Our brand sells floor care to households with hard floors, rugs and pets. These owners want dust and stains gone every day without lifting a finger, and they complain most about dirty corners and a dry strip along the skirting. We need a robot vacuum and mop that works alone, also in dark rooms, and returns to our existing station to charge, empty and refill. Whatever sticks out must give way when knocked. Owners clear hair without tools.

It is made for us under contract by an appliance maker with its own moulding, toolmaking, metalworking, electronics and final assembly, and regional suppliers for castings, machined parts, rubber, textiles, motors and batteries.

Station interfaces, from the robot's centreline and the floor, looking forward: charging contacts 14 mm to each side, 33 mm up; dust nozzle 45.5 mm left, 56 mm up, sealing on a 26 mm ring; water spout 90 mm left, 68 mm up.

| Item | Target or limit |
|---|---|
| Volume | 300,000 a year |
| Price ex works, without station | US$150 |
| Gap under furniture | 110 mm |
| Circle to turn in, soft bristles excepted | 420 mm |
| Mass, empty | 4.3 kg |
| Dust and water carried | 0.2 kg; at least 200 ml and 70 ml |
| Supply | 14.4 V, 75 W rated |
| Run time at 75 W | 50 min |
| Suction | 25 kPa |
| Travel speed | 0.25 m/s |
| Door threshold | 18 mm |
| Crumbs taken from hard floor | 4 mm |
| Wet parts' clearance over rugs | 9 mm |
| Body 5 mm off a wall | dry strip 5 mm at most, on one side |
| Body 5 mm off both walls of a corner | swept into the corner |
| Safety | IEC 60335-2-2; flame-retardant battery housing |

**Design reasoning**

**What the brief loads**

At the limits the robot weighs 4.3 + 0.2 = 4.5 kg, or 44 N. With an assumed rolling drag of 0.2 on carpet it needs 8.8 N of push. Wheels of 72 mm then need 8.8 × 0.036 / 2 = 0.16 N·m each. An 18 mm threshold is the hard case for the drive. Corners, skirting and the turning circle decide the layout.

**A round body that reaches into square corners**

A 350 mm round body turns on the spot about its wheel axis. Its centre stays 180 mm from both walls of a corner, so the tools must reach out.

| Question | Chosen | Rejected, and why |
|---|---|---|
| Corner | Brush on a swinging arm; hub 65 mm from the corner, bristles reach 70 mm | Brush fixed at the tucked position: 106 mm from the corner |
| Skirting | Right pad swings 40 mm outward | Pad fixed there: 2 × (148 + 68) = 432 mm turning circle |
| Lifting the pads | Spin motor in reverse, up a ramp | A lift motor per pad: 600,000 more motors a year |
| Navigation | Lidar under a cap, 97 mm high | Camera alone: saves 16.5 mm, but in the dark sees only as far as its own lamp |
| Bin | Lifts out of the top | Rear drawer: filter duct, blower and mops are in its way |

From front to rear come caster, battery with the main board above it, roller, bin and blower. The pads lie under the rear. The wheel wells leave 215 mm between them, which sets the 210 mm roller guard and the 168 mm roller.

**One gear train, used again**

The price aim rules out a separate gearmotor design for each axis. Both wheels, both mops and the side brush use 370-size brushed motors and the same first and second gears; of the gears, only the output one differs. The roller shares the first gear.

| Axis | Needs | Has |
|---|---|---|
| Wheel, 57:1, 80 rpm | 0.16 N·m on carpet | 0.20 rated, 0.45 peak |
| Mop, 44.8:1, 179 rpm | 4 N × 0.8 assumed friction × 0.044 m = 0.14 N·m, plus the wet pad's own weight | 0.18 rated, 0.35 peak; friction to be tested |
| Roller, 5.6:1, 1,200 rpm | drag to be measured | 0.05 rated, 0.12 limit |
| Side brush, 36.7:1, 200 rpm | drag to be measured | 0.03 rated, 0.20 peak |
| Brush arm swing | 0.17 N·m against its spring | 0.30 rated |
| Mop arm swing | 0.12 spring + 0.14 pad drag = 0.26 N·m | 0.30 rated, 0.45 peak |

At wheel peak the last mesh carries 0.45 / 0.0224 = 20 N. On a 4 mm face of module 0.8, with a form factor of 0.3, that is 21 MPa in the nylon pinion. The wheel overhangs its 6800 bearing: half the weight, 22 N at the tread, becomes 22 × 21.3 / 8.3 = 56 N there, well under that bearing's static rating of over 500 N.

**Arms that give way**

Each swinging arm pivots about its own motor, so the leads only twist. A torsion spring holds the arm out against a toothed sector, and a small gearmotor turns the sector to draw it in. A knock folds the arm back up to 57° without turning the gearmotor. For the brush the spring gives 0.12 N·m when out, four times the brush's rated torque.

The wheel arms trail from pivots 57 mm from the axle and drop 30 mm. Their springs press each wheel down with about 9 N (23.5 N × 21.5 / 56). With the pads lifted, this is less than the wheel's share of the weight, so on flat floor the arms rest on their upper stops and the body keeps its height. With both pads pressing down, which takes 8 N off wheels and caster together, that is to be tested.

**Pads that lift by turning back**

Forward, a stop in the output gear drives the spindle. In reverse, a wrap spring holds the spindle while the gear's ramp lifts it 10.5 mm in 130°. The ramp starts 1.2 mm low, so while mopping the coil spring presses the pad on the floor.

**Air and dirt**

The roller housing floats on two trunnions, 2.2 mm down and 4.3 mm up, and a soft bellows joins it to the fixed inlet. Slit flaps ahead of the roller stay 4.4 mm over the floor. The bin's walls lean 3°, so dropping it in squeezes its gaskets from 3 to 2.1 mm without rubbing them all the way.

**Water above its nozzles**

The tank's top is 40 mm over the nozzles, a head of 0.4 kPa. The pump's outlet valves open at 5 kPa, so the tank can't siphon out while the robot rests.

**Materials and processes at 300,000 a year**

Moulds pay back at this volume. Most walls are about 1.8 mm with 0.6 to 1° of draft.

| Pieces | Material | Process and what it asks |
|---|---|---|
| Chassis, bottom cover | PC-ABS V0 | Moulded; the chassis has pocket, wells and posts in one piece |
| Bumper, rear wall, turret cap, brush arm | PC-ABS | Moulded; bumper and rear wall need slides for side openings |
| Deck, panels, hoods, roller housing, guard, tank, pad holders | ABS | Moulded; windows under hooks |
| Bin, its lid, bezel, key bar | PC | Moulded; clear, infrared-clear or springy |
| Gear cases, bridges, ducts | PA6-GF30 | Moulded |
| Gears | acetal against PA6 | Moulded, gated clear of the teeth |
| Pinions on wheel, spin and roller motors | brass | Turned and hobbed |
| Mop spindles | PBT-GF30 | Moulded; takes up little water |
| Roller | ABS tube, TPE vanes | Sawn, then overmoulded |
| Tyres, brush hub, lip, scraper | TPU | Moulded |
| Bellows | EPDM | Moulded, stripped off its core |
| Gaskets, flaps, pads | foam, PET, fabric | Die cut |
| Springs | spring steel, stainless | Wound |
| Caster stem; contacts | C10C steel; phosphor bronze | Headed; stamped |

**Bought units and wiring**

Motors, blower, lidar, pump, sensors and the eight-cell pack are bought. Most of the board's sockets face outward round its edge. Loops let the deck be held up while it is plugged in, and the bumper's leads have slack. Hoses run from tank to pump to nozzles.

**Building and opening it**

The chassis takes sensors, caster, roller housing, wheels, brush drive and mop drives, then water, air path and board. Deck, rear wall, bumper, bin and top panels follow; then battery and bottom cover; last the roller, brush and pads. The owner opens the roller guard by two finger latches, and pulls the pads off their magnets and the brush off its shaft. Eight screws then free the bottom cover and battery.

**Check against the brief**

| Target | Verdict |
|---|---|
| 300,000 a year | Not shown: the processes suit it, but mould cavities, cycle times and assembly stations have to be worked out |
| US$150 | Not costed; shared gears, brushed motors and reverse lifting serve it, but parts and assembly have to be priced before release |
| 110 mm gap | Met, 97 mm |
| 420 mm circle | Met, 374 mm over the pads with both arms drawn in |
| 4.3 kg | Met, 3.89 kg |
| 0.2 kg; 200 and 70 ml | Met, about 240 and 82 ml |
| 14.4 V, 75 W | Voltage met; power to be tested: nameplates add up to about 90 W, so the controller has to share it out by turning the blower down |
| 50 min | To be tested; 14.4 × 5.2 / 75 gives 60 min |
| 25 kPa | Blower's rating at its full 50 W, which fits into 75 W only while both mops and the side brush stand still: 90 − 3 × 5 = 75 W. With them running it is turned down to 35 W, which gives about 25 × (35 / 50)^(2/3) = 20 kPa, a miss: a blower that reaches 25 kPa on 35 W has to be found; at the floor to be tested |
| 0.25 m/s | Met, 0.30 m/s at 14.4 V |
| 18 mm threshold | Missed by the sum below; wheel motors, gears and tread must change, then be tested |
| 4 mm crumbs | Way in met, 4.4 mm under the flaps; whether the roller takes them up is to be tested |
| 9 mm over rugs | Met as drawn, 10.5 mm above the plane that the wheels roll on; the sag of the wet rim, which is free for 12.5 mm past its holder, may take up 1.5 mm at most and is to be tested |
| 5 mm dry strip | Met as drawn, 2.7 mm on the right; to be tested, as the pad holder's own edge stays 15 mm off the wall and only the free rim wipes the rest |
| Corner | Reach met, with 5 mm to spare; the sweep of bristles bent by the walls is to be tested |
| Knocks, dark rooms | Provided for, to be tested. The left pad stands 12 mm out of the round body at the rear and can't fold, nor can the right one while drawn in. Holders of 126 mm would stand out by 7 mm; these are 111 mm and end at 119 + 55.5 = 174.5 mm, inside the body's 175, so that only cloth stands out. Whether its rim still wipes along the skirting and between the pads is to be tested |
| Hair cleared without tools | Met at the roller. A screw through the side brush would call for a screwdriver, so its soft hub snaps over a 4.2 mm screw head on the shaft by a 3.5 mm hole, and is pulled off by hand; its grip is to be tested, and so is the shaft's neck, which has only (3.4 − 2.2) / 2 = 0.6 mm round the screw's thread and must not split. Missed at the caster, kept by an E-clip, with its roller on a pressed pin. The caster must snap into its socket and the roller into its fork, to be pulled out by hand; the springy parts for both have to be worked out, and their grips tested |
| Station interfaces | Met as drawn: contacts 14 mm to each side and 33 mm up, 26 mm dust port 45.5 mm left and 56 mm up, water inlet 90 mm left and 68 mm up; docking and sealing are to be tested |
| Safety | IEC 60335-2-2 to be tested; flame-retardant housing met: the chassis round the pack and the cover under it are both PC-ABS V0. Plain ABS would make the cover cheaper, but leave the pack's underside without it |

Weak spots:
- The front edge clears 18 mm, but the caster's axle is only 14 mm up, so its fork must slide up the step, and so must the brush's hub, 9 mm up, if the arm is out. A wheel carrying 22 N then needs 22 × 0.031 = 0.68 N·m to mount it, over its 0.45 peak. The belly must carry part of the load. To do without that, the wheel motors need 0.68 / 0.45 = 1.5 times their peak torque, which loads the nylon pinion to 32 MPa; moist nylon yields at 40 to 50, so its teeth must be tested too. The tyres' blocks must also hook onto the step, as plain rubber doesn't reach the grip of 31 / 18 = 1.7 that this takes; that is to be tested.
- The bumper's springs take about 0.013 J in 3 mm; the robot at full speed has 0.18 J. So the controller must slow it to 0.08 m/s before contact, which leaves 4.09 × 0.08² / 2 = 0.013 J; what the sensors miss is still hit at full speed, and the bumper's stops have to be worked out for the other 0.17 J.
- Only friction in the gears and motors holds the pads up. Their hold over bumps is to be tested; if they sink, the motors need a holding current.
- A hand leaning on the open lid can tip the robot. It stands on the floor and has nowhere to fall, and hinged lids are usual on such robots, so the hinges stay.

Three needs stay open, and hold up the release because your brief asks for them: the threshold, for which wheel motors, gears and tread have to be worked out together, a caster that comes apart by hand, and full suction while mopping. The model that follows has none of them.

design.py (build123d, millimetres) builds the pieces and their assembly, and ends with product, the parts list, where each made piece names the folder of its shop programs. Its other words: bodies: what moves as one, the first standing still; joins: how the copies of a body hold; joints: a tree, each at 0 in the pose drawn; stops: copies that meet at the end of a range; couples: gears, screws, belts and cables; followers: pushed along until they touch; rolls: how it runs on the floor; springs: their two ends; cables: drawn only; order: each copy with the way it comes from, and how far; show: about six seconds of the product at work; along: threaded on before the wire is fixed; bends: pressed aside as the other moves; limbs: a latch, tab or flap that bends as part of its piece; yearly: how many are made in a year; spec: the ratings, loads, sizes and flows of such a product; drives: what moves each axis; tools: tool points with their payload. Part 1 of 5:

FILE: design.py
"""Robot vacuum and mop with a swing-out side brush, two lifting mops and a lidar turret.

It drives toward -y; its right side is -x. Shell pieces are drawn in place, modules about their own axes.
"""
import functools
import math

from build123d import *


def polar(radius, angle, about=(0, 0)):
    return (about[0] + radius * math.cos(math.radians(angle)), about[1] + radius * math.sin(math.radians(angle)))


def bearing_to(a, b):
    return math.degrees(math.atan2(b[1] - a[1], b[0] - a[0]))


def both(x, y):
    """A place on the left side and its twin on the right."""
    return [(x, y), (-x, y)]


def crossing(a, ra, b, rb):
    """The point ra from a and rb from b, to the left of the line from a to b."""
    d = math.dist(a, b)
    return polar(ra, bearing_to(a, b) + math.degrees(math.acos((ra ** 2 + d ** 2 - rb ** 2) / (2 * ra * d))), a)


# ---- Mouldings and screws
WALL = 1.8
DRAFT, TALL_DRAFT, SHUT_OFF_DRAFT = 1, 0.6, 4  # the last where the halves of a mould meet in a window
HOOK_DRAFT = 3  # the same for a steel that reaches through a window to a hook or into a slot
CORNER = WALL / 2  # radius of an inside corner between walls
GATE_ROOM = 0.9  # between a gate and what moves past it
GATE_DISH = (7, 0.6)  # width and depth of the hollow that a gate's vestige stands in
PRESS = 0.04  # interference of a press fit, on the diameter
PIN_PRESS, GLUE_GAP = 0.02, 0.1  # the same for a thin steel pin, and the play of a glued seat
LAND = 3  # the straight part of a seat; the rest is its lead-in
SCREW, SMALL_SCREW = 2.9, 2.2  # thread-forming
PILOT = {SCREW: 2.3, SMALL_SCREW: 1.75}
BOSS = {SCREW: 6.2, SMALL_SCREW: 4.8}
CLEAR = {SCREW: 3.2, SMALL_SCREW: 2.5}
HEAD = {SCREW: (5.5, 2.4), SMALL_SCREW: (4.2, 1.8), 3: (5.6, 2.4), 2.5: (5, 2.1), 1.6: (3.2, 1.3)}

# ---- Shell
BODY_R, HEIGHT = 175, 97
SKIRT_Z, TOP_Z = 21, 80.5
PANEL_R, PANEL_Z, LID_EDGE_Z = 164, 78.3, 79.7
LINING_R, LINING_Z = 153, 77.4  # the top panels are thicker inside the gutter
FLANGE_R, FLANGE_Z, FLANGE_TOP = 157, 76, 78
SHELL = [(BODY_R, SKIRT_Z), (174.35, TOP_Z - 0.6), (173.8, TOP_Z), (172.9, TOP_Z), (172.4, TOP_Z - 0.5), (172.2, 76.9), (166, FLANGE_TOP),
         (FLANGE_R, FLANGE_TOP), (FLANGE_R, FLANGE_Z), (165.5, FLANGE_Z), (172.2, 74.9, CORNER), (172.8, SKIRT_Z)]  # wall, rim, gutter, flange
BUMPER_END, REAR_START = 2, 9
BUMPER_TRAVEL, BUMPER_TURN, BUMPER_SLACK, BUMPER_PLAY = 3, 0.8, 0.5, 0.6  # a knock on a flank pushes it back by the slack and turns it
SEAM_Y, SEAM_STEP, SEAM_JOG, SEAM_GAP = -61, 12, (104, 122), 0.6
TURRET = (0, -60.5)
TURRET_HOLE_R, TURRET_R, TURRET_EYE_Z = 46.5, 37.5, 89.4
TURRET_POSTS = (270, 30, 150)
CAP_TRAVEL = 1  # the cap gives way to the rear, onto a switch
KEY_Y, KEY_SIZE, KEY_PITCH, KEY_TRAVEL = -125.5, (60, 17), 20.5, 0.3
BEZEL_Z, BEZEL_SIZE, BEZEL_CORNER = 50.5, (136, 44.5), 9
GLASS_OUT, GLASS_SIZE, POCKET_OUT, POCKET_X = 170, (56, 33), 152, 48  # measured forward from the body's axis
LENS_DOWN, LENS_D, EMITTER_UP, EMITTER_SIZE = 5.5, 10.5, 8, (51, 9.5)
SLOT_ANGLE, SLOT_Z, SLOT_SIZE = 196.5, 47.5, (23, 38)
NOTCH_ANGLE, NOTCH_TOP, NOTCH_TRIM = 226.5, 39.4, 2.7
NOTCH_FOOT, NOTCH_HEAD = (-41.5, 42), (-37, 35)  # the arm's way in needs the left jamb a little steeper
SPEAKER_Y, SPEAKER_Z, SPEAKER_SLOTS, SPEAKER_PITCH = 39, 49, (9, 14, 16, 14, 9), 3.2

# ---- Chassis, deck and bottom cover
FLOOR_UNDER, FLOOR_TOP, FLOOR_R = 19.8, 23, 172.3
DECK_Z, DECK_TOP, DECK_R, DECK_RELIEF = 72.8, 75.8, 161, 74
BELLY_T, LABEL_SIZE, LABEL_Y = 2.6, (100, 32), -93
BELLY_Z, BELLY_R, COVER_RIM_R, COVER_RIM_Z, COVER_R = 13, 132, 160, 19, 171
COVER_LEAD = 1.4  # the chamfer on which the cover's front edge rides up a step
FRONT_CENTRE = (0, BUMPER_TRAVEL + 0.3)  # of the front edge of floor and cover
POST_TOP = 66
PANEL_POSTS = [*both(33.5, -145), (96, -69.5), (-62, -80)]
DECK_POSTS = [*both(96, 1), (-55, 141), (27, 148)]
WALL_POSTS = [polar(166.3, a) for a in (7, 63, 117, 173)]
COVER_SCREWS = [(76, -123), (-40, -119), *both(90, 18)]
RIM_SCREWS = [(77, -144), (140, -85), *both(163.5, -13)]
BULKHEAD_T, BULKHEAD_TOP = 2.6, 54
BULKHEADS = [[(53, -130), (80, -130), (133, -93)], [(88, -124), (82, -111.5)], [(100, 44), (133, 44)],
             [(-133, 49), (-133, 84), (-144, 84), (-158, 57)], [(-59, 142), (-71, 147)], [(62, 152), (71, 149)], [(46, -112), (46, -128.5)], [(-46, -112), (-46, -128.5)]]
BIN_WELL_X, BIN_WELL_TOP, BIN_SENSOR, BIN_MAGNET, HALL_SIZE = 69.6, 52, (-69, 18), (-59, 18), (4, 7)
CLIFFS = [(53.5, -152, 19), (-53.5, -152, -19), (159.5, -29, 90), (-159.5, -29, 90)]
CLIFF_SIZE, CARPET, CARPET_D = (18, 7), (-29, -157), 10
WALL_SENSOR, WALL_SENSOR_SIZE = (-156.4, -50), (5, 10)
SPEAKER, SPEAKER_SIZE = (-158, SPEAKER_Y), (7, 22)
BARRIERS, BARRIER_SIZE = both(POCKET_X, -141), (10, 6)
BUMPER_SPRING_Z, BUMPER_SPRING_Y, BUMPER_SPRING_D = 47, -130, 7
LASER_UP, CAMERA_SCREW_X, CAMERA_SEAT = 8, 32.4, 163
HINGE_X, HINGE_Y, HINGE_Z, HINGE_W = 79.5, -70, 75, 16
HINGE_GUSSET = 26  # how far behind the pins it reaches
HINGE_TAIL_R = 18.6  # the tails of the open lid stand against the underside of the deck
LID_MAGNET, KEY_PLAY = (0, 135), 0.3
CAP_SCREWS = [polar(50, a, TURRET) for a in TURRET_POSTS]
CAP_SEAT, CAP_COLLAR, CAP_WASHER_Z = 73.9, 4.2, 75.6
CAP_LUG_Y, CAP_SWITCH = -78, (50.25, -65.8, 75.1)
PILOT_RIM = 1.5  # round the bosses that stand on the posts

# ---- Gears that the wheels, mops and side brush share: (module, teeth)
PINION, FIRST_WHEEL, FIRST_PINION, SECOND_WHEEL, SECOND_PINION = (0.5, 12), (0.5, 40), (0.6, 12), (0.6, 44), (0.8, 12)
WHEEL_GEAR, MOP_GEAR, BRUSH_GEAR = (0.8, 56), (0.8, 44), (0.8, 36)
IDLER, ROLLER_GEAR = (0.6, 30), (0.6, 20)
SWING_PINION, SECTOR, SECTOR_TEETH = (0.8, 12), (0.8, 60), 14
SHIFT, PRESSURE_ANGLE = 0.3, 20  # gears of 20 teeth or fewer are shifted out, their mates in


def centres(a, b):
    return a[0] * (a[1] + b[1]) / 2


# Heights in a gear case, from its far wall toward the motor
LOW_PLANE, HIGH_PLANE, CASE_ROOF, CASE_TOP = (0.5, 3.5), (4, 8), 8.5, 10.5
END_PLAY, THRUST_LAND, PINION_Z, PINION_W = 0.3, 0.1, 3.6, 4.6
PIN_D, PIN_L, PIN_Z, PIN_VENT = 2, 12, -2, 1.4  # a gear pin lies between a shoulder and the floor of a blind hole
FIRST_AT = (centres(PINION, FIRST_WHEEL), 0)
SECOND_AT = (FIRST_AT[0] + centres(FIRST_PINION, SECOND_WHEEL), 0)
MOTOR_D, MOTOR_L, MOTOR_SHAFT, KNURL = 24.4, 30.8, 10, 0.08
MOTOR_CORNER = 0.75  # in the floor of a motor's sleeve: as round as the can's chamfer allows
CAN_370 = {"d": MOTOR_D, "length": MOTOR_L, "boss": (6.4, 1.7), "shaft": 2, "screw": 3, "holes": 17}
CAN_385 = {"d": 27.7, "length": 37.8, "boss": (10, 2.6), "shaft": 2.3, "screw": 2.5, "holes": 16}
ROLLER_FACE = CASE_TOP + 1
SLEEVE_R, SLEEVE_H, SECTOR_H, BRIDGE_UP, BRIDGE_T, BRIDGE_H = 14.4, 17, 4, 4.4, 2, 6
ARM_KEY, ARM_KEY_HALF, ARM_KEY_R, ARM_YIELD = 150, 8, 15.9, 57  # a key on the arm lies in a slot of the sector, which lets it fold in
SECTOR_STOP, SECTOR_STOP_R, MAGNET_TURN = 76, 21, 29  # degrees either side of the swing motor, and of the sector's middle
# Wound wire: its centre line has radius r, and goes clockwise from a leg that reaches out to `leg`; set free, it has `free` degrees more than it sits with
ARM_COIL = {"wire": 1.1, "r": 16, "turn": 990, "pitch": 1.2, "knee": 2, "leg": 25, "tip": 12.8, "free": -130}  # 0.12 N m, and 0.17 at 57 degrees more
CLUTCH_COIL = {"wire": 0.7, "r": 7.2, "turn": 1440, "pitch": 0.7, "knee": 1.2, "leg": 9.8}  # 0.3 tight on its collar: slips at 6 mN m, and holds 0.25 N m the other way
ARM_COIL_UP, COIL_POST = BRIDGE_UP + BRIDGE_H + 0.75, (22, 3)
COIL_POST_FACE, COIL_BARB_Z = ARM_COIL["knee"] - ARM_COIL["wire"] / 2, ARM_COIL_UP - BRIDGE_UP + ARM_COIL["wire"] / 2 + 0.1
SWING_CENTRES, MAGNET_R = centres(SWING_PINION, SECTOR), 19.5
BEARINGS = {"683": (3, 4.3, 7, 3), "688": (8, 10.6, 16, 5), "6800": (10, 12.9, 19, 5), "6802": (15, 17.9, 24, 5)}  # bore, inner ring, outside, width

# ---- Drive wheels
WHEEL_D, WHEEL_W, TRACK, TREAD_BLOCKS = 72, 25, 245, 18
AXLE = (SECOND_AT[0] + centres(SECOND_PINION, WHEEL_GEAR), 0)
PIVOT_Z, WHEEL_DROP, ARM_X = 46, 30, 146.5
ARM_SLOPE = math.degrees(math.asin((PIVOT_Z - WHEEL_D / 2) / AXLE[0]))
ARM_SWING = math.degrees(math.asin((PIVOT_Z - WHEEL_D / 2 + WHEEL_DROP) / AXLE[0])) - ARM_SLOPE
PIVOT_Y = -AXLE[0] * math.cos(math.radians(ARM_SLOPE))
ARM_ENDS = (14.7, 25.6)  # radii round the motor and round the axle
ARM_SCREWS = [(20, 13.6), (20, -13.6), polar(26.6, 45, AXLE), polar(26.6, -45, AXLE)]
HUB_Z, HUB_D, HUB_SEAT, AXLE_HEX, AXLE_PEG = ARM_X - (TRACK + WHEEL_W) / 2, 62, 24, 8, 4.5
WELL_X, WELL_Y, HOOD_TOP = (107.5, 151), (-72, 38), 73.8
HOOD_SCREWS = [(101.5, 14), (140, 44), (157, 4)]
LUG_R, LUG_T, LUG_W = 21.5, 3.5, 6  # the spring's lever
WHEEL_SPRING_D, WHEEL_SPRING_Y = 7.5, (PIVOT_Y + LUG_W / 2, WELL_Y[1] - 0.3)
CAM_R, CAM_Z, CAM_DWELL = 16.4, 14, 24  # the cam holds the drop switch in for so many degrees of the drop
DROP_SWITCH, DROP_SWITCH_SIZE, DROP_TRAVEL = (ARM_X - CAM_Z, PIVOT_Y), (5.8, 6.5), (-0.5, 0.8)

# ---- Caster
CASTER, CASTER_TRAIL, CASTER_D, CASTER_W = (0, -138), 8, 28, 23
CASTER_WELL_R, CASTER_ROOF, CASTER_SOCKET_TOP, STEM_D = 24, 36, 46, 5
CASTER_RIBS, CASTER_RIB_T, CASTER_RIB_H = 6, 1.4, (7.5, 0.5)  # they brace the socket on the well's roof; heights at the socket and at the rim

# ---- Roller and air path
ROLLER_Y, ROLLER_D, ROLLER_L, ROLLER_TUBE_D, TUBE_WALL = -36, 41, 168, 26, 1.5
VANES, VANE_SWEEP, VANE_T = 4, 6, 2.2
ROLLER_Z = ROLLER_D / 2 - 0.5  # the vanes wipe the floor by this much
HOUSING_X, HOUSING_Y, HOUSING_Z, HOUSING_PARTING, HOUSING_TOP = (-101.6, 87), (-60.8, -11.2), 9, 13.3, 43.4
FLOAT_AXIS, FLOAT_ARM_X, FLOAT_ARM, TRUNNION_D = (22, 27.2), 76, (3.4, 6), 4  # the housing reaches forward from two trunnions behind it
SADDLE_X, SADDLE_W, SADDLE_TOP, KEEPER_SCREWS = 80.5, 5, 29.5, [(0, -4.8), (0, 4.8)]
ROLLER_WELL_Y, THROAT_Y, THROAT_ROOF, STUB_L = (-65.5, -10), -16, [(-40, 47), (-17, 55.5)], 2.4
GUARD_SIZE, GUARD_Y, GUARD_Z, GUARD_SLOPE, MOUTH_SIZE = (210, 70), -33.5, 7, 20, (170, 36)
LATCH_X, LATCH_L, LATCH_Y, LATCH_T, LATCH_SLIT, LATCH_RECESS = 47, 30, -9.3, 2.8, 1.4, 12
CATCH_Z, HOOK_X, HOOK_W = 16.5, 58.8, 5.6
LIP_Y, LIP_PEGS = ROLLER_Y - 21.2, (-70, -24, 24, 70)
SCRAPER_PEGS, SCRAPER_PEG = [*both(20, ROLLER_Y + 22), *both(75, ROLLER_Y + 22)], (7, 4)
IDLER_AT = polar(centres(IDLER, ROLLER_GEAR), -5)
ROLLER_FIRST_AT = polar(centres(FIRST_PINION, IDLER), 25, IDLER_AT)
ROLLER_MOTOR_AT = polar(FIRST_AT[0], 43, ROLLER_FIRST_AT)
ROLLER_CASE_SCREWS, ROLLER_CASE_EARS = [(8, 12.5), (25, -11.5), (42.5, -2)], [(15, 21.6), (17, -18.5)]
DRIVE_SQUARE, CAP_X, IDLER_GATE = 5.5, -86, 4.5
WEDGE = 3  # the bin's walls lean this much, and squeeze its gaskets as it drops in
BIN_X, BIN_Y, BIN_TOP, BIN_CORNER, GASKET_T, GASKET_GAP = 67, (-4, 48), 73.5, 5.5, 3, 2.1
BIN_MIDDLE, SEAL_T, SEAL_GAP, SEAL_EDGES = sum(BIN_Y) / 2, 1.5, 1.05, (0.3, -2.7)
BIN_HINGE_X, KNUCKLE_R, BIN_TAIL, BIN_LUG, BIN_KNUCKLE = -70, 2.2, 5.5, (5, 13.8), (14, 18)  # lugs and knuckles, from the bin's middle
BIN_CATCH, BIN_LATCH_X, BIN_LATCH_W = (68.2, 62), 69.3, 11
INLET_Z, INLET_SIZE, INLET_FLAP, FRAME_Y, FRAME_TOP, FRAME_EAR = 44, (58, 16), (64, 24, 0.1), -7.05, 57.5, (39, 40)
FILTER_X, FILTER_Z, FILTER_SIZE, FILTER_GASKET_L = -15, 50, (84, 32), 123
FILTER_BODY, FILTER_CLEAR, FILTER_FLANGE = (81, 29), (78, 26), 0.7
PORT_X, PORT_Z, PORT_D, PORT_BORE, FLAP_D, FLAP_T = 45.5, 56, 26, 20, 22.2, 0.25  # emptying port
RISER_SIZE, RISER_FOOT = (24.8, 13.5), 9  # its riser draws from this far over the bin's floor
DUCT_TOP, PLENUM_TOP, PLENUM = 72, 37, (-42, 32, 55, 132)
BLOWER, BLOWER_Z, BLOWER_GASKET = (-6, 98), PLENUM_TOP + GASKET_GAP, (56, 27)
BLOWER_SCREWS = [(-35, 70), (25, 70), (24, 124)]
PILLAR_HOLE = 7  # the duct clears the blower's pillars by more than both mouldings scatter
OUTLET_X, OUTLET_Y, OUTLET_SIZE, EXHAUST_L = -28, 138, (26, 18), 32

# ---- Side brush
BRUSH_PIVOT, BRUSH_ANGLE, BRUSH_SWING = (-82, -127), 195, 57
NOSE = (SECOND_AT[0] + centres(SECOND_PINION, BRUSH_GEAR), 0)
NOSE_R, ARM_BULGE = 17.5, (14, -12, 18)
NOSE_Z, BRUSH_ARM_Z, BRUSH_CASE_Z, BRUSH_CREASE, BRUSH_ARM_TOP = 17.9, 23.5, 25.2, 33.7, 38.5
BRUSH_PIN_Z = BRUSH_ARM_Z + 0.5
BRUSH_ARM_SCREWS = [(-9, 0), (7, -20), (23, -19)]
BRUSH_HUB_R, BRUSH_R, BRUSH_TURN, BRUSH_SQUARE = 15, 71, 240, 5.5
BRUSH_NECK = (3.4, 1.6)  # diameter and length of the shaft's end; the hub snaps over the head of the screw in it
BRUSH_MOTOR_ANGLE, BRUSH_COIL_ANGLE = 75, 20  # of the swing motor and of the spring's leg from the pivot
BRUSH_POSTS = [(-62, -139), (-60.5, -104), (-90, -82)]

# ---- Mops
PAD_D, PAD_T, PAD_HOLE, MOP_Y, MOP_SPACING = 136, 4, 36, 97, 138
MOP_LIFT, LIFT_TURN, MOP_SWING = 10.5, 130, 59
MOP_FLOAT = 1.2  # the ramp starts this far under the lug, so that the spring presses the pad on the floor
MOP_OUT, MOP_CASE_Z = (41, 0), 30.3
MOP_FIRST_AT = polar(FIRST_AT[0], -60)
MOP_SECOND_AT = crossing(MOP_FIRST_AT, centres(FIRST_PINION, SECOND_WHEEL), MOP_OUT, centres(SECOND_PINION, MOP_GEAR))
MOP_ANGLES = (110, 56)  # from motor to pad, left and right
MOP_AXES = both(MOP_SPACING / 2, MOP_Y)
MOP_PIVOTS = [polar(-MOP_OUT[0], angle, axis) for angle, axis in zip(MOP_ANGLES, MOP_AXES)]
MOP_MOTOR_ANGLE, MOP_COIL_ANGLE = 200, 250  # of the swing motor and of the spring's leg from the pivot
MOP_POSTS = [polar(31, a, MOP_PIVOTS[1]) for a in (170, 292)]
MOP_CASE_SCREWS, MOP_FEET = [(7, 13.8), (24, -17.5), polar(21.8, 35, MOP_OUT)], [(17, 9), (15, -15)]
SPINDLE_D, SPINDLE_Z, SPINDLE_TOP, LUG_Z, SOCKET_HEX, SOCKET_TOP = 11, 11, 49.5, 47.3, 7, 24
MOP_SPRING_Z = (29, 70)
COLLAR_D, COLLAR_H, CLUTCH_H, CLUTCH_BOSS_R, KEYWAY = 14, 3.5, 3.8, 11, (2.4, 0.8, 27.5)  # keyway: width, depth and top

# ---- Water, supply and boards
TANK, TANK_TOP = [(108, 50), (163, 50), (156, 70), (143, 94), (124, 118), (108, 118)], 63
TANK_SCREW, TANK_VENT, LEVEL_SENSOR = (103.5, 92), (140, 60), (134, 76)
TANK_PORTS, NOZZLES, PUMP, PUMP_D, PUMP_H = [(116, 72), (116, 101)], [(48, 139), (-72, 134)], (96, 125), 20, 37
VALVE_X, VALVE_Z, VALVE_SEAT, VALVE_D, VALVE_FLANGE = 90, 68, 144.5, 8, (11.4, 1.2)
CONTACTS, CONTACT_Z, CONTACT_T, CONTACT_W = both(14, 162), 28, 0.4, 16
BATTERY, BATTERY_SIZE, BATTERY_ROOF, BATTERY_PAD = (18, -90.8), (134, 38), 54, (110, 30, 2)
BOARD_Z, BOARD_T = 58.1, 1.6
BOARD = [(-48, -76), (-48, -134), (94, -134), (122, -106), (122, -76)]
BOARD_SCREWS = [(-29, -119), (32, -119), (88, -125), (112, -108)]
PROCESSOR, SPREADER_AT, SPREADER_SIZE, SPREADER_SCREWS = (1.5, -118), (1.5, -118), (72, 15, 1), BOARD_SCREWS[:2]
SOCKETS = {  # side-entry JST sockets on the main board: the middle of the mouth, and the way that it faces
    "right wheel": (-37, -76, 90), "right mop": (-18.5, -76, 90), "right side": (-2.5, -76, 90), "dock": (8.5, -76, 90), "lidar": (19, -76, 90),
    "blower": (36, -76, 90), "roller": (52, -76, 90), "left wheel": (68, -76, 90), "left rear": (100, -94, 90), "battery": (122, -85, 0),
    "brush": (-48, -112, 180), "right front": (-41, -134, 270), "camera": (0, -134, 270), "left front": (41, -134, 270), "keys": (44, -104.6, 180)}
KEY_SOCKET = (10, -117.5, 90)
RADIO, ANTENNA, ANTENNA_SIZE = (97, -111), (130, 67), (30, 9, 0.3)
KEY_BOARD_Z, KEY_BOARD_SIZE, KEY_BOARD_HOLE, KEY_BOARD_SCREWS = 68.5, (68, 16), 2.4, both(29.5, KEY_Y)
LIDAR_Z, LIDAR_TOP, LIDAR_PULLEY, LIDAR_SOCKET = 65.5, 67.5, (-49, -52), (19, -38)
LIDAR_SCREWS = [polar(42, a, TURRET) for a in (45, 135, 225, 315)]


# ======== Sketches and features that many pieces use
CUT = Mode.SUBTRACT
HERE, OVER = Location(), Rot(180, 0, 0)


def disc(d, *at):
    with BuildSketch() as sketch:
        with Locations(*(at or [(0, 0)])):
            Circle(d / 2)
    return sketch.sketch


def pad(w, h, r, *at):
    """A rectangle with round corners, or a slot if they are as round as can be."""
    with BuildSketch() as sketch:
        with Locations(*(at or [(0, 0)])):
            if 2 * r >= min(w, h):
                SlotOverall(max(w, h), min(w, h), rotation=0 if w > h else 90)
            elif r:
                RectangleRounded(w, h, r)
            else:
                Rectangle(w, h)
    return sketch.sketch


def span(x0, x1, y0, y1, r=0):
    return pad(abs(x1 - x0), abs(y1 - y0), r, ((x0 + x1) / 2, (y0 + y1) / 2))


def outline(points, r=0):
    with BuildSketch() as sketch:
        add(Face(Wire.make_polygon(points)))
        if r:
            fillet(sketch.vertices(), r)
    return sketch.sketch


def hexagon(across_flats):
    with BuildSketch() as sketch:
        RegularPolygon(across_flats / 2, 6, major_radius=False)
    return sketch.sketch


def spokes(count, r0, r1, width, start=0):
    with BuildSketch() as sketch:
        with PolarLocations((r0 + r1) / 2, count, start):
            Rectangle(r1 - r0, width)
    return sketch.sketch


def hull(*circles, grow=0):
    """The belt round circles (x, y, r)."""
    circles = [(x, y, r + grow) for x, y, r in circles]
    reach = [max(circles, key=lambda c: c[2] + c[0] * polar(1, a)[0] + c[1] * polar(1, a)[1]) for a in range(360)]
    ring = [c for c, before in zip(reach, reach[-1:] + reach) if c != before]
    pairs = list(zip(ring, ring[1:] + ring[:1]))
    normals = [bearing_to(a, b) - math.degrees(math.acos((a[2] - b[2]) / math.dist(a[:2], b[:2]))) for a, b in pairs]
    with BuildSketch() as sketch:
        with BuildLine():
            for (a, b), start, end in zip(pairs, normals[-1:] + normals, normals):
                CenterArc(a[:2], a[2], start, (end - start) % 360)
                Line(polar(a[2], end, a), polar(b[2], end, b))
        make_face()
    return sketch.sketch


def arc_slot(about, radius, start, turn, width):
    with BuildSketch() as sketch:
        with BuildLine(mode=Mode.PRIVATE):
            path = CenterArc(about, radius, start, turn)
        SlotArc(path, width)
    return sketch.sketch


def rib(a, b, width):
    with BuildSketch() as sketch:
        with Locations(Location(((a[0] + b[0]) / 2, (a[1] + b[1]) / 2, 0), bearing_to(a, b))):
            SlotCenterToCenter(math.dist(a, b), width)
    return sketch.sketch


def grown(shape, by):
    return Sketch([Face(face.outer_wire().offset_2d(by)) for face in shape.faces()])


def lean(height, angle=DRAFT):
    return abs(height) * math.tan(math.radians(angle))


def prisms(shape, z0, z1, angle=0, r=0):
    """Solids that have the shape at z0, and narrow toward z1 by the angle; there their edges have the radius r."""
    solids = []
    for face in shape.faces():
        solid = Solid.extrude(face, (0, 0, z1 - z0))
        if angle:
            solid = solid.draft([f for f in solid.faces() if abs(f.normal_at().Z) < 0.1], Plane.XY, angle if z1 > z0 else -angle)
        if r:
            solid = solid.fillet(r, solid.edges().group_by(Axis.Z)[-1 if z1 > z0 else 0])
        solids.append(Pos(0, 0, z0) * solid)
    return solids


def rise(shape, z0, z1, angle=DRAFT, mode=Mode.ADD, on=Plane.XY, r=0):
    """A drafted extrusion from its root at z0."""
    add([on * solid for solid in prisms(shape, z0, z1, angle, r)], mode=mode)


def sink(shape, z0, z1, angle=DRAFT, on=Plane.XY, r=0):
    """A drafted pocket from its mouth at z0."""
    rise(shape, z0, z1, angle, CUT, on, r)


def round_root(part, top=False):
    """Fillets the root of the wall that has just been raised; that of a hanging one is at its top."""
    fillet(part.edges(Select.LAST).group_by(Axis.Z)[-1 if top else 0], CORNER)


def rooted(shape, z0, z1, angle=DRAFT, r=0):
    """Walls that stand on a floor at z0, each with a fillet round its root."""
    walls = []
    for face in shape.faces():
        with BuildPart(mode=Mode.PRIVATE) as wall:
            plate(grown(face, 2 * CORNER), z0, z0 - math.copysign(CORNER, z1 - z0))
            rise(face, z0, z1, angle, r=r)
            round_root(wall, top=z1 < z0)
        walls.append(wall.part)
    add(walls)


def plate(shape, z0, z1, on=Plane.XY):
    rise(shape, z0, z1, 0, on=on)


def pierce(shape, z0, z1, on=Plane.XY):
    rise(shape, z0, z1, 0, CUT, on)


def turned(profile):
    """A profile of (r, z) about the z axis; a third number rounds that corner."""
    face = Face(Wire.make_polygon([(r, 0, z) for r, z, *_ in profile]))
    for r, z, radius in (corner for corner in profile if len(corner) == 3):
        face = face.fillet_2d(radius, [face.vertices().sort_by_distance((r, 0, z))[0]])
    return Solid.revolve(face, 360, Axis.Z)


def revolved(profile, *at, mode=Mode.ADD):
    """A profile of (r, z) revolved about upright axes."""
    add([Pos(*p) * turned(profile) for p in at or [(0, 0)]], mode=mode)


def seat(shape, floor, mouth):
    """A pocket that grips over its last LAND, with a lead-in from its mouth."""
    land = floor + math.copysign(LAND, mouth - floor)
    pierce(shape, floor, land)
    sink(shape, land, mouth, -2)


def journal(d, shoulder, end, lead=TALL_DRAFT):
    """A shaft that is a press fit over its first LAND, and leads in from its end."""
    land = shoulder + math.copysign(LAND, end - shoulder)
    plate(disc(d + PRESS), shoulder, land)
    rise(disc(d + PRESS), land, end, lead)


def pilots(at, mouth, floor, screw=SCREW):
    way, r = math.copysign(1, floor - mouth), PILOT[screw] / 2
    revolved([(0, mouth), (r + 0.3, mouth), (r, mouth + 0.3 * way), (r - lean(floor - mouth, TALL_DRAFT), floor), (0, floor)], *at, mode=CUT)


def bosses(at, root, top, screw=SCREW, floor=None):
    rise(disc(BOSS[screw] + 2 * lean(top - root), *at), root, top)
    pilots(at, top, root if floor is None else floor, screw)


def teeth(gear, only=None):
    """An involute gear's outline with a tooth on +x, or a sector of so many teeth about +x."""
    module, count = gear
    shift, pressure = SHIFT if count <= 20 else -SHIFT, math.radians(PRESSURE_ANGLE)
    pitch = module * count / 2
    base, tip, root = pitch * math.cos(pressure), pitch + module * (1 + shift), pitch - module * (1.25 - shift)
    thick = (math.pi / 2 + 2 * shift * math.tan(pressure) - 0.08) / count + math.tan(pressure) - pressure
    foot = max(base, root)
    radii = [foot, (2 * foot + tip) / 3, tip]
    half = [math.degrees(thick - math.tan(a) + a) for a in (math.acos(base / r) for r in radii)]
    step, edges = 360 / count, []
    middles = [step * (k - (only - 1) / 2) for k in range(only)] if only else [step * k for k in range(count)]
    for middle in middles:
        for side in (-1, 1):
            edges.append(Edge.make_three_point_arc(*(polar(r, middle + side * h) for r, h in zip(radii, half))))
            if root < foot:
                edges.append(Edge.make_line(polar(root, middle + side * half[0]), polar(foot, middle + side * half[0])))
        edges.append(Edge.make_line(polar(tip, middle - half[2]), polar(tip, middle + half[2])))
        if not (only and middle == middles[-1]):
            edges.append(Edge.make_line(polar(root, middle + half[0]), polar(root, middle + step - half[0])))
    if only:
        edges += [Edge.make_line((0, 0), polar(root, side * (middles[-1] + half[0]))) for side in (-1, 1)]
    with BuildSketch() as sketch:
        add(Face(Wire(edges)))
    return sketch.sketch


# Sketch planes for side cores: their z runs toward the rear, the front, the left and the right; their y is up.
REARWARD, FORWARD = Plane((0, 0, 0), (-1, 0, 0), (0, 1, 0)), Plane((0, 0, 0), (1, 0, 0), (0, -1, 0))
LEFTWARD, RIGHTWARD = Plane((0, 0, 0), (0, 1, 0), (1, 0, 0)), Plane((0, 0, 0), (0, -1, 0), (-1, 0, 0))


def upright(profile, x, width):
    """A hook from its profile of (y, z), with draft on its two sides."""
    zs = [z for _, z in profile]
    return LEFTWARD * prisms(outline(profile), x - width, x + width)[0] & prisms(pad(width, 200, 0, (x, 0)), min(zs), max(zs), TALL_DRAFT)[0]


def outward(angle, z=0):
    """A sketch plane that looks out from the body's axis."""
    return Plane((0, 0, z), (*polar(1, angle + 90), 0), (*polar(1, angle), 0))


# ======== Shell
def notch(grow=0):
    (f0, f1), (h0, h1) = NOTCH_FOOT, NOTCH_HEAD
    with BuildSketch() as sketch:
        add(outline([(f0 - grow, SKIRT_Z), (f1 + grow, SKIRT_Z), (h1 + grow * 0.8, NOTCH_TOP + grow), (h0 - grow * 0.8, NOTCH_TOP + grow)]))
        fillet(sketch.vertices().group_by(Axis.Y)[-1], 3 + grow)
    return sketch.sketch


def bezel_window():
    return pad(*BEZEL_SIZE, BEZEL_CORNER, (0, BEZEL_Z))


def wall_slot():
    return outward(SLOT_ANGLE, SLOT_Z) * prisms(pad(*SLOT_SIZE, 12), BODY_R, BODY_R - 4, 45)[0]


def shell_gap(y, side):
    """What is cut off the round shell behind y (side 1) or ahead of it (-1)."""
    return prisms(span(-200, 200, y, side * 200), SKIRT_Z, TOP_Z, -TALL_DRAFT)[0]


def make_bumper():
    boss = BOSS[SCREW] + 2 * lean(FLANGE_TOP - POST_TOP - 2)
    guides = PANEL_POSTS[:2]
    with BuildPart() as bumper:
        revolved(SHELL)
        add(shell_gap(BUMPER_END, 1), mode=CUT)
        plate(pad(14, 20, 5, *[(x, y - 4) for x, y in guides]), FLANGE_Z, FLANGE_TOP)  # tongues
        pierce(pad(boss + BUMPER_PLAY, boss + BUMPER_TRAVEL, boss, *[(x, y - BUMPER_TRAVEL / 2) for x, y in guides]), FLANGE_Z, FLANGE_TOP)
        pierce(bezel_window(), 155, 180, FORWARD)
        pierce(notch(NOTCH_TRIM), 160, 180, outward(NOTCH_ANGLE))
        add(wall_slot(), mode=CUT)
    return bumper.part


def make_notch_trim():
    with BuildPart() as trim:
        revolved(SHELL)
        rise(notch(NOTCH_TRIM), 160, 180, 0, Mode.INTERSECT, outward(NOTCH_ANGLE))
        pierce(notch(), 160, 180, outward(NOTCH_ANGLE))
    return trim.part


def make_wall_lens():
    with BuildPart() as lens:
        rise(pad(SLOT_SIZE[0] - 3.2, SLOT_SIZE[1] - 3.2, 12), 0, -1.3, 45)
    return lens.part


def speaker_slots():
    return Sketch() + [pad(w, 1.6, 1, (-SPEAKER_Y, SPEAKER_Z + SPEAKER_PITCH * (k - 2))) for k, w in enumerate(SPEAKER_SLOTS)]


def rear_openings():
    """Exhaust slots, emptying port, water inlet and contact windows"""
    slots = pad(25, 2.4, 2, *[(-x, 42 + 4.2 * k) for x in (-26, 3) for k in range(4)])
    windows = pad(CONTACT_W - 2, 6, 1, *[(x, CONTACT_Z + 5) for x, _ in CONTACTS])
    return slots + windows + disc(PORT_D + 0.4, (-PORT_X, PORT_Z)) + disc(VALVE_D + GLUE_GAP, (-VALVE_X, VALVE_Z))


def valve_recess():
    """It gives the water inlet's flange a flat seat in the slanting wall"""
    return REARWARD * prisms(disc(VALVE_FLANGE[0] + 0.4, (-VALVE_X, VALVE_Z)), VALVE_SEAT, 160, -DRAFT)[0]


def make_rear_wall():
    cup = hull((-VALVE_X, VALVE_Z, 7.7), (-VALVE_X, 90, 8.1))
    with BuildPart() as wall:
        revolved(SHELL)
        behind = prisms(span(70, 110, VALVE_SEAT - WALL - 0.3, 170) & disc(2 * BODY_R - 3), FLANGE_Z + 0.3, 55)[0]
        add(REARWARD * prisms(cup, 135, 170)[0] & behind)
        add(valve_recess(), mode=CUT)
        add(shell_gap(REAR_START, -1), mode=CUT)
        bosses(WALL_POSTS, FLANGE_Z + 0.5, POST_TOP, floor=FLANGE_Z - 0.5)
        pierce(speaker_slots(), 160, 180, RIGHTWARD)
        pierce(rear_openings(), 140, 180, REARWARD)
    return wall.part


def panel_outline(side):
    """The part of the top ahead of the seam (side -1) or behind it (1)."""
    y, (x0, x1) = SEAM_Y + side * SEAM_GAP / 2, SEAM_JOG
    seam = [(-180, y + SEAM_STEP), (-x1, y + SEAM_STEP), (-x0, y), (x0, y), (x1, y + SEAM_STEP), (180, y + SEAM_STEP)]
    hole = disc(2 * TURRET_HOLE_R, (TURRET[0], TURRET[1] + CAP_TRAVEL * (side > 0)))
    return (outline([*seam, (180, side * 200), (-180, side * 200)], 14) & disc(2 * PANEL_R)) - hole


def make_front_panel():
    with BuildPart() as panel:
        rise(panel_outline(-1), PANEL_Z, TOP_Z, 4)
        pierce(pad(KEY_SIZE[0] + 0.5, KEY_SIZE[1] + 0.5, 9, (0, KEY_Y)), PANEL_Z, TOP_Z)
        plate(span(-160, 160, -160, -76) & (disc(2 * LINING_R) - disc(114, TURRET) - span(-42, 42, -160, -100)), LINING_Z, PANEL_Z)
        bosses(PANEL_POSTS, PANEL_Z, POST_TOP + 2)
        plate(pad(1.2, 36, 1, *both(60, -112)) + pad(36, 1.2, 1, *both(112, -78.5)), DECK_TOP, PANEL_Z)  # ribs
        plate(pad(2.5, 6, 0.5, *[(x + dx, y) for x, y in both(HINGE_X, HINGE_Y) for dx in (-HINGE_W / 2 - 2, HINGE_W / 2 + 2)]), HINGE_Z + 1.6, PANEL_Z)  # hinge keepers
    return panel.part


def make_lid():
    with BuildPart() as lid:
        rise(panel_outline(1), LID_EDGE_Z, TOP_Z, 4)
        rise(panel_outline(1), LID_EDGE_Z, PANEL_Z, 35)  # undercut edge, so that it clears the front panel as it opens
        plate(span(-160, 160, -36, 160) & (disc(2 * LINING_R) - disc(114, TURRET)), LINING_Z, PANEL_Z)
        plate((disc(301) - disc(298.6)) & span(-160, 160, -30, 160), DECK_TOP, PANEL_Z)  # rim rib
        plate(pad(1.2, 130, 1, *both(HINGE_X, 30)) + pad(150, 1.2, 1, (0, 70)), DECK_TOP + 0.3, PANEL_Z)
        plate(pad(1.6, 12, 0.4, *[(x + dx, y) for x, y in both(HINGE_X, -48) for dx in (-HINGE_W / 2 - 0.9, HINGE_W / 2 + 0.9)]), DECK_TOP + 0.5, PANEL_Z)  # hinge guides
        plate(disc(8.6, LID_MAGNET), DECK_TOP + 0.2, PANEL_Z)
        pierce(disc(6 + GLUE_GAP, LID_MAGNET), DECK_TOP, DECK_TOP + 3.2)
    return lid.part


def make_lid_hinge():
    """A gooseneck about its pins, which passes up through the seam, with a tail that stops the open lid"""
    under, face = PANEL_Z - HINGE_Z, DECK_Z - HINGE_Z
    with BuildSketch() as neck:
        add((disc(29.2) - disc(22)) & outline([(0, 0), polar(25, -92), (25, -25), (25, under), (0, under)]))
        add(hull((0, 0, 2.3), (*polar(12.7, -88.5), 1.85)))
        add(span(11.5, 28, under - 2, under))
    tail = outline([(0, -11.4), (face - 3, -13), (face - 3, -20), (face, -20), (face, -15.2), (0, -14.3)]) & disc(2 * HINGE_TAIL_R)
    with BuildPart() as hinge:
        for way in (-1, 1):
            rise(neck.sketch, 0, way * HINGE_W / 2)
            plate(disc(3), way * (HINGE_W / 2 - 0.5), way * (HINGE_W / 2 + 2.5))
        rise(tail, 0, HINGE_W / 2, TALL_DRAFT)
        plate(outline([polar(14, -35), (HINGE_GUSSET, under - 1.9), (13, under - 1.9)]), -1.4, 1.4)
    return hinge.part


def make_turret_cap():
    ring_r, trough = TURRET_HOLE_R - 0.4, TOP_Z - 2.7
    foot = TURRET_R + 0.6
    with BuildPart() as cap:
        revolved([(0, HEIGHT), (35.7, HEIGHT), (36.5, HEIGHT - 0.7), (TURRET_R, TURRET_EYE_Z), (TURRET_R - 2, TURRET_EYE_Z), (34.7, HEIGHT - WALL, CORNER), (0, HEIGHT - WALL)], TURRET)
        revolved([(foot, DECK_TOP), (ring_r, DECK_TOP), (ring_r - 0.1, TOP_Z - 0.2), (44, TOP_Z - 0.2), (43.3, trough), (foot + 1.6, trough), (foot + 1.2, TOP_Z - 1), (foot - 0.1, TOP_Z - 1)], TURRET)
        side = outline([(36.5, DECK_TOP), (foot + 1, DECK_TOP), (foot + 0.5, TOP_Z - 1), (TURRET_R + 0.1, TURRET_EYE_Z), (TURRET_R - 0.4, TURRET_EYE_Z + 1), (35.4, TURRET_EYE_Z + 1)])
        for angle in TURRET_POSTS:
            along = Location((*TURRET, 0), angle)
            post = FORWARD * prisms(side, -3, 3)[0] & prisms(span(30, 45, -2, 2), HEIGHT, DECK_TOP, TALL_DRAFT)[0]  # drafted for the core
            add(along * post)
            plate(along * span(42, 55, -4.5, 4.5, 4.2), CAP_SEAT, DECK_TOP)  # ear
        plate(span(40, CAP_SWITCH[0] + 2, CAP_LUG_Y - 2.5, CAP_LUG_Y, 0.5), CAP_SEAT, DECK_TOP)  # presses the switch
        slots = [(x, y - CAP_TRAVEL / 2) for x, y in CAP_SCREWS]
        pierce(pad(CAP_COLLAR + 0.3, CAP_COLLAR + CAP_TRAVEL, 3, *slots), CAP_SEAT, DECK_TOP)
        pierce(pad(6.4, 6.4 + CAP_TRAVEL, 4, *slots) - disc(2 * ring_r, TURRET), CAP_WASHER_Z - 0.2, DECK_TOP)  # under the washers
    return cap.part


KEYS = [(k * KEY_PITCH, KEY_Y) for k in (-1, 0, 1)]
KEY_NAMES = ("spot key", "keys", "home key")
KEY_STEM_Z = KEY_BOARD_Z + BOARD_T + 4.5


def make_key_bar():
    (w, h), at, flange = KEY_SIZE, (0, KEY_Y), PANEL_Z - KEY_PLAY
    with BuildPart() as bar:
        plate(pad(w + 3, h + 3, 10, at), flange - 1.2, flange)  # flange
        rise(pad(w, h, 9, at), flange, TOP_Z, 2)
        sink(pad(w - 3, h - 3, 7, at), flange - 1.2, TOP_Z - 1.6, 2)
        sink(pad(9, h + 6, 0, *both(KEY_PITCH / 2, KEY_Y)), flange - 1.2, TOP_Z - 1)  # between the keys only the top is left, and bends
        rise(disc(2.4, *KEYS), TOP_Z - 1.6, KEY_STEM_Z)
    return bar.part


def bezel_pocket(side, grow=0):
    """One of the two hollows beside the camera, with its z forward."""
    mouth = span(side * (33.3 - grow), side * (64.2 + grow), -20.6 - grow, 20.6 + grow, 6.5 + grow)
    floor = span(side * (41 - grow), side * (55 + grow), -17.5 - grow, 17.5 + grow, 5 + grow)
    return Solid.make_loft([(Pos(0, 0, z) * s).wire() for s, z in ((floor, POCKET_OUT - grow), (mouth, BODY_R + 0.5))], ruled=True)


def barrel(radius):
    """The body's roundness as the bezel sees it; the bumper leans in by its draft."""
    return Solid.make_cone(radius + lean(40, TALL_DRAFT), radius - lean(40, TALL_DRAFT), 80, Plane((0, -40, 0), (0, 0, -1), (0, 1, 0)))


POCKET_BACK = POCKET_OUT - WALL
SPRING_PEGS = both(POCKET_X, BUMPER_SPRING_Z - BEZEL_Z)


def make_bezel():
    """Of infrared-clear PC: the line lasers shine through the floors of its pockets."""
    (w, h), (gw, gh) = BEZEL_SIZE, GLASS_SIZE
    face, back = BODY_R - 0.4, BODY_R - 2.5
    with BuildPart() as bezel:
        add((prisms(pad(w - 0.2, h - 0.2, BEZEL_CORNER), 150, 180)[0] & barrel(face)) - barrel(back - 0.5))
        add((prisms(pad(w + 5, h + 4, BEZEL_CORNER + 2), 150, 180)[0] & barrel(back - 0.05)) - barrel(back - 1.5) - prisms(pad(w - 4, h - 4, 7), 150, 180)[0])  # flange
        add([bezel_pocket(side, WALL) & barrel(back) for side in (-1, 1)])
        add(prisms(pad(gw + 6, gh + 7, 8), GLASS_OUT, BODY_R)[0] & barrel(back + 0.2))
        add([bezel_pocket(side) for side in (-1, 1)], mode=CUT)
        sink(pad(gw, gh, 5), GLASS_OUT, BODY_R + 1, -38)
        pierce(pad(gw + 3.9, gh + 4.3, 6.6), GLASS_OUT - 2, GLASS_OUT)  # the glass is glued in here
        bosses(both(CAMERA_SCREW_X, 0), 170.5, CAMERA_SEAT, SMALL_SCREW, floor=169)
        rise(disc(BUMPER_SPRING_D - 1 + 0.1, *SPRING_PEGS), POCKET_BACK, POCKET_BACK - 5, TALL_DRAFT)  # the springs are pushed on here
        sink(disc(3, *SPRING_PEGS), POCKET_BACK - 5, POCKET_BACK)
        rise(pad(1.5, 4, 0.3, *both(POCKET_X, -14.5)), POCKET_BACK, POCKET_BACK - 8.3)  # flags for the light barriers
        rise(disc(9, *both(POCKET_X, LASER_UP)), POCKET_BACK, POCKET_BACK - 4.5)  # laser sockets
        seat(disc(6 + GLUE_GAP, *both(POCKET_X, LASER_UP)), POCKET_BACK, POCKET_BACK - 4.5)
    return bezel.part


def make_sensor_glass():
    with BuildPart() as glass:
        plate(pad(GLASS_SIZE[0] + 3.6, GLASS_SIZE[1] + 4, 6.5), GLASS_OUT - 1.5, GLASS_OUT)
        pierce(pad(*EMITTER_SIZE, 3, (0, EMITTER_UP)), GLASS_OUT - 0.4, GLASS_OUT)
        sink(disc(LENS_D, (0, -LENS_DOWN)), GLASS_OUT, GLASS_OUT - 0.9, 45)
        pierce(disc(LENS_D - 1.8, (0, -LENS_DOWN)), GLASS_OUT - 1.5, GLASS_OUT)
    return glass.part


# ======== Chassis, deck and bottom cover
def floor_outline(radius):
    """Round, less the room that the bumper slides and turns into."""
    aside, end = lean(PANEL_POSTS[0][1], BUMPER_TURN) + 0.1, REAR_START - 1
    front = disc(2 * radius, FRONT_CENTRE) & disc(2 * radius, (aside, BUMPER_SLACK)) & disc(2 * radius, (-aside, BUMPER_SLACK))
    return (disc(2 * radius) & span(-200, 200, end, 200)) + (front & span(-200, 200, -200, end))


def well(side, grow=0):
    return span(side * (WELL_X[0] - grow), side * (WELL_X[1] + grow), WELL_Y[0] - grow, WELL_Y[1] + grow, 2 + grow)


def hood_ears(side):
    """Each screw of a wheel hood, and the place on the well's wall beside it."""
    return [((side * x, y), (side * min(max(x, WELL_X[0]), WELL_X[1]), min(y, WELL_Y[1]))) for x, y in HOOD_SCREWS]


def drop_stop_y():
    """Where the underside of a wheel arm meets the floor's edge at full drop."""
    slope = math.radians(ARM_SLOPE + ARM_SWING) + math.asin((ARM_ENDS[1] - ARM_ENDS[0]) / AXLE[0])
    return PIVOT_Y + ((PIVOT_Z - FLOOR_TOP) * math.cos(slope) - ARM_ENDS[0]) / math.sin(slope)


def saddles(side):
    """The two bearings of a wheel arm, half in the chassis and half in the hood."""
    on, y = (LEFTWARD, PIVOT_Y) if side > 0 else (RIGHTWARD, -PIVOT_Y)
    return [on * prisms(disc(d, (y, PIVOT_Z)), x - 3, x + 3)[0] for d, x in zip((2 * SLEEVE_R, 10.3), WELL_X)]


def cliff_windows(grow=0):
    return Sketch() + [Location((x, y, 0), turn) * pad(CLIFF_SIZE[0] + 2 * grow, CLIFF_SIZE[1] + 2 * grow, 3 + grow) for x, y, turn in CLIFFS]


def brush_bay(grow):
    """All that the brush arm sweeps."""
    tucked = Location((*BRUSH_PIVOT, 0), BRUSH_ANGLE - BRUSH_SWING)
    bulge = (tucked * Pos(*ARM_BULGE[:2])).position
    noses = [(*polar(NOSE[0], BRUSH_ANGLE - BRUSH_SWING * k / 4, BRUSH_PIVOT), NOSE_R) for k in range(5)]
    return hull((*BRUSH_PIVOT, 15), (bulge.X, bulge.Y, ARM_BULGE[2]), *noses, grow=grow)


def nose_way(grow):
    return arc_slot(BRUSH_PIVOT, NOSE[0], BRUSH_ANGLE, -BRUSH_SWING, 2 * (NOSE_R + grow))


def hall_seat(at=(0, 0)):
    return pad(HALL_SIZE[0] + GLUE_GAP, HALL_SIZE[1] + GLUE_GAP, 0.5, at)


def battery_pocket():
    return prisms(pad(BATTERY_SIZE[0] + 1.4, BATTERY_SIZE[1] + 1, 1.4, BATTERY), SKIRT_Z, BATTERY_ROOF, TALL_DRAFT, CORNER)


def lead_channel():
    """The battery's lead follows the pack out through this slot in the pocket's end wall."""
    return prisms(pad(15, 15, 3.5, (BATTERY[0] + BATTERY_SIZE[0] / 2 + 1, BATTERY[1])), BATTERY_ROOF + WALL, SKIRT_Z, SHUT_OFF_DRAFT)


def caster_ribs():
    roof, (high, low) = CASTER_ROOF + WALL, CASTER_RIB_H
    slope = turned([(0, roof), (CASTER_WELL_R + 1, roof), (CASTER_WELL_R + 1, roof + low), (STEM_D, roof + high), (0, roof + high)])
    return [Pos(*CASTER) * (blade & slope) for blade in prisms(spokes(CASTER_RIBS, STEM_D / 2 + 1, CASTER_WELL_R, CASTER_RIB_T), roof, roof + high, TALL_DRAFT)]


def pillars(at, top, screw=SCREW):
    """Tall screw bosses, cored out from under the floor."""
    bosses(at, FLOOR_TOP, top, screw, floor=top - 9)
    sink(disc(3.8, *at), SKIRT_Z, top - 10.5, TALL_DRAFT)

SADDLES = both(SADDLE_X, FLOAT_AXIS[0])
LEFT_MOP_FEET = [polar(math.hypot(*p), MOP_ANGLES[0] + bearing_to((0, 0), p), MOP_PIVOTS[0]) for p in MOP_FEET]
MOP_BRIDGE_Z, BRUSH_BRIDGE_Z = MOP_CASE_Z + CASE_TOP + BRIDGE_UP, BRUSH_ARM_TOP + BRIDGE_UP
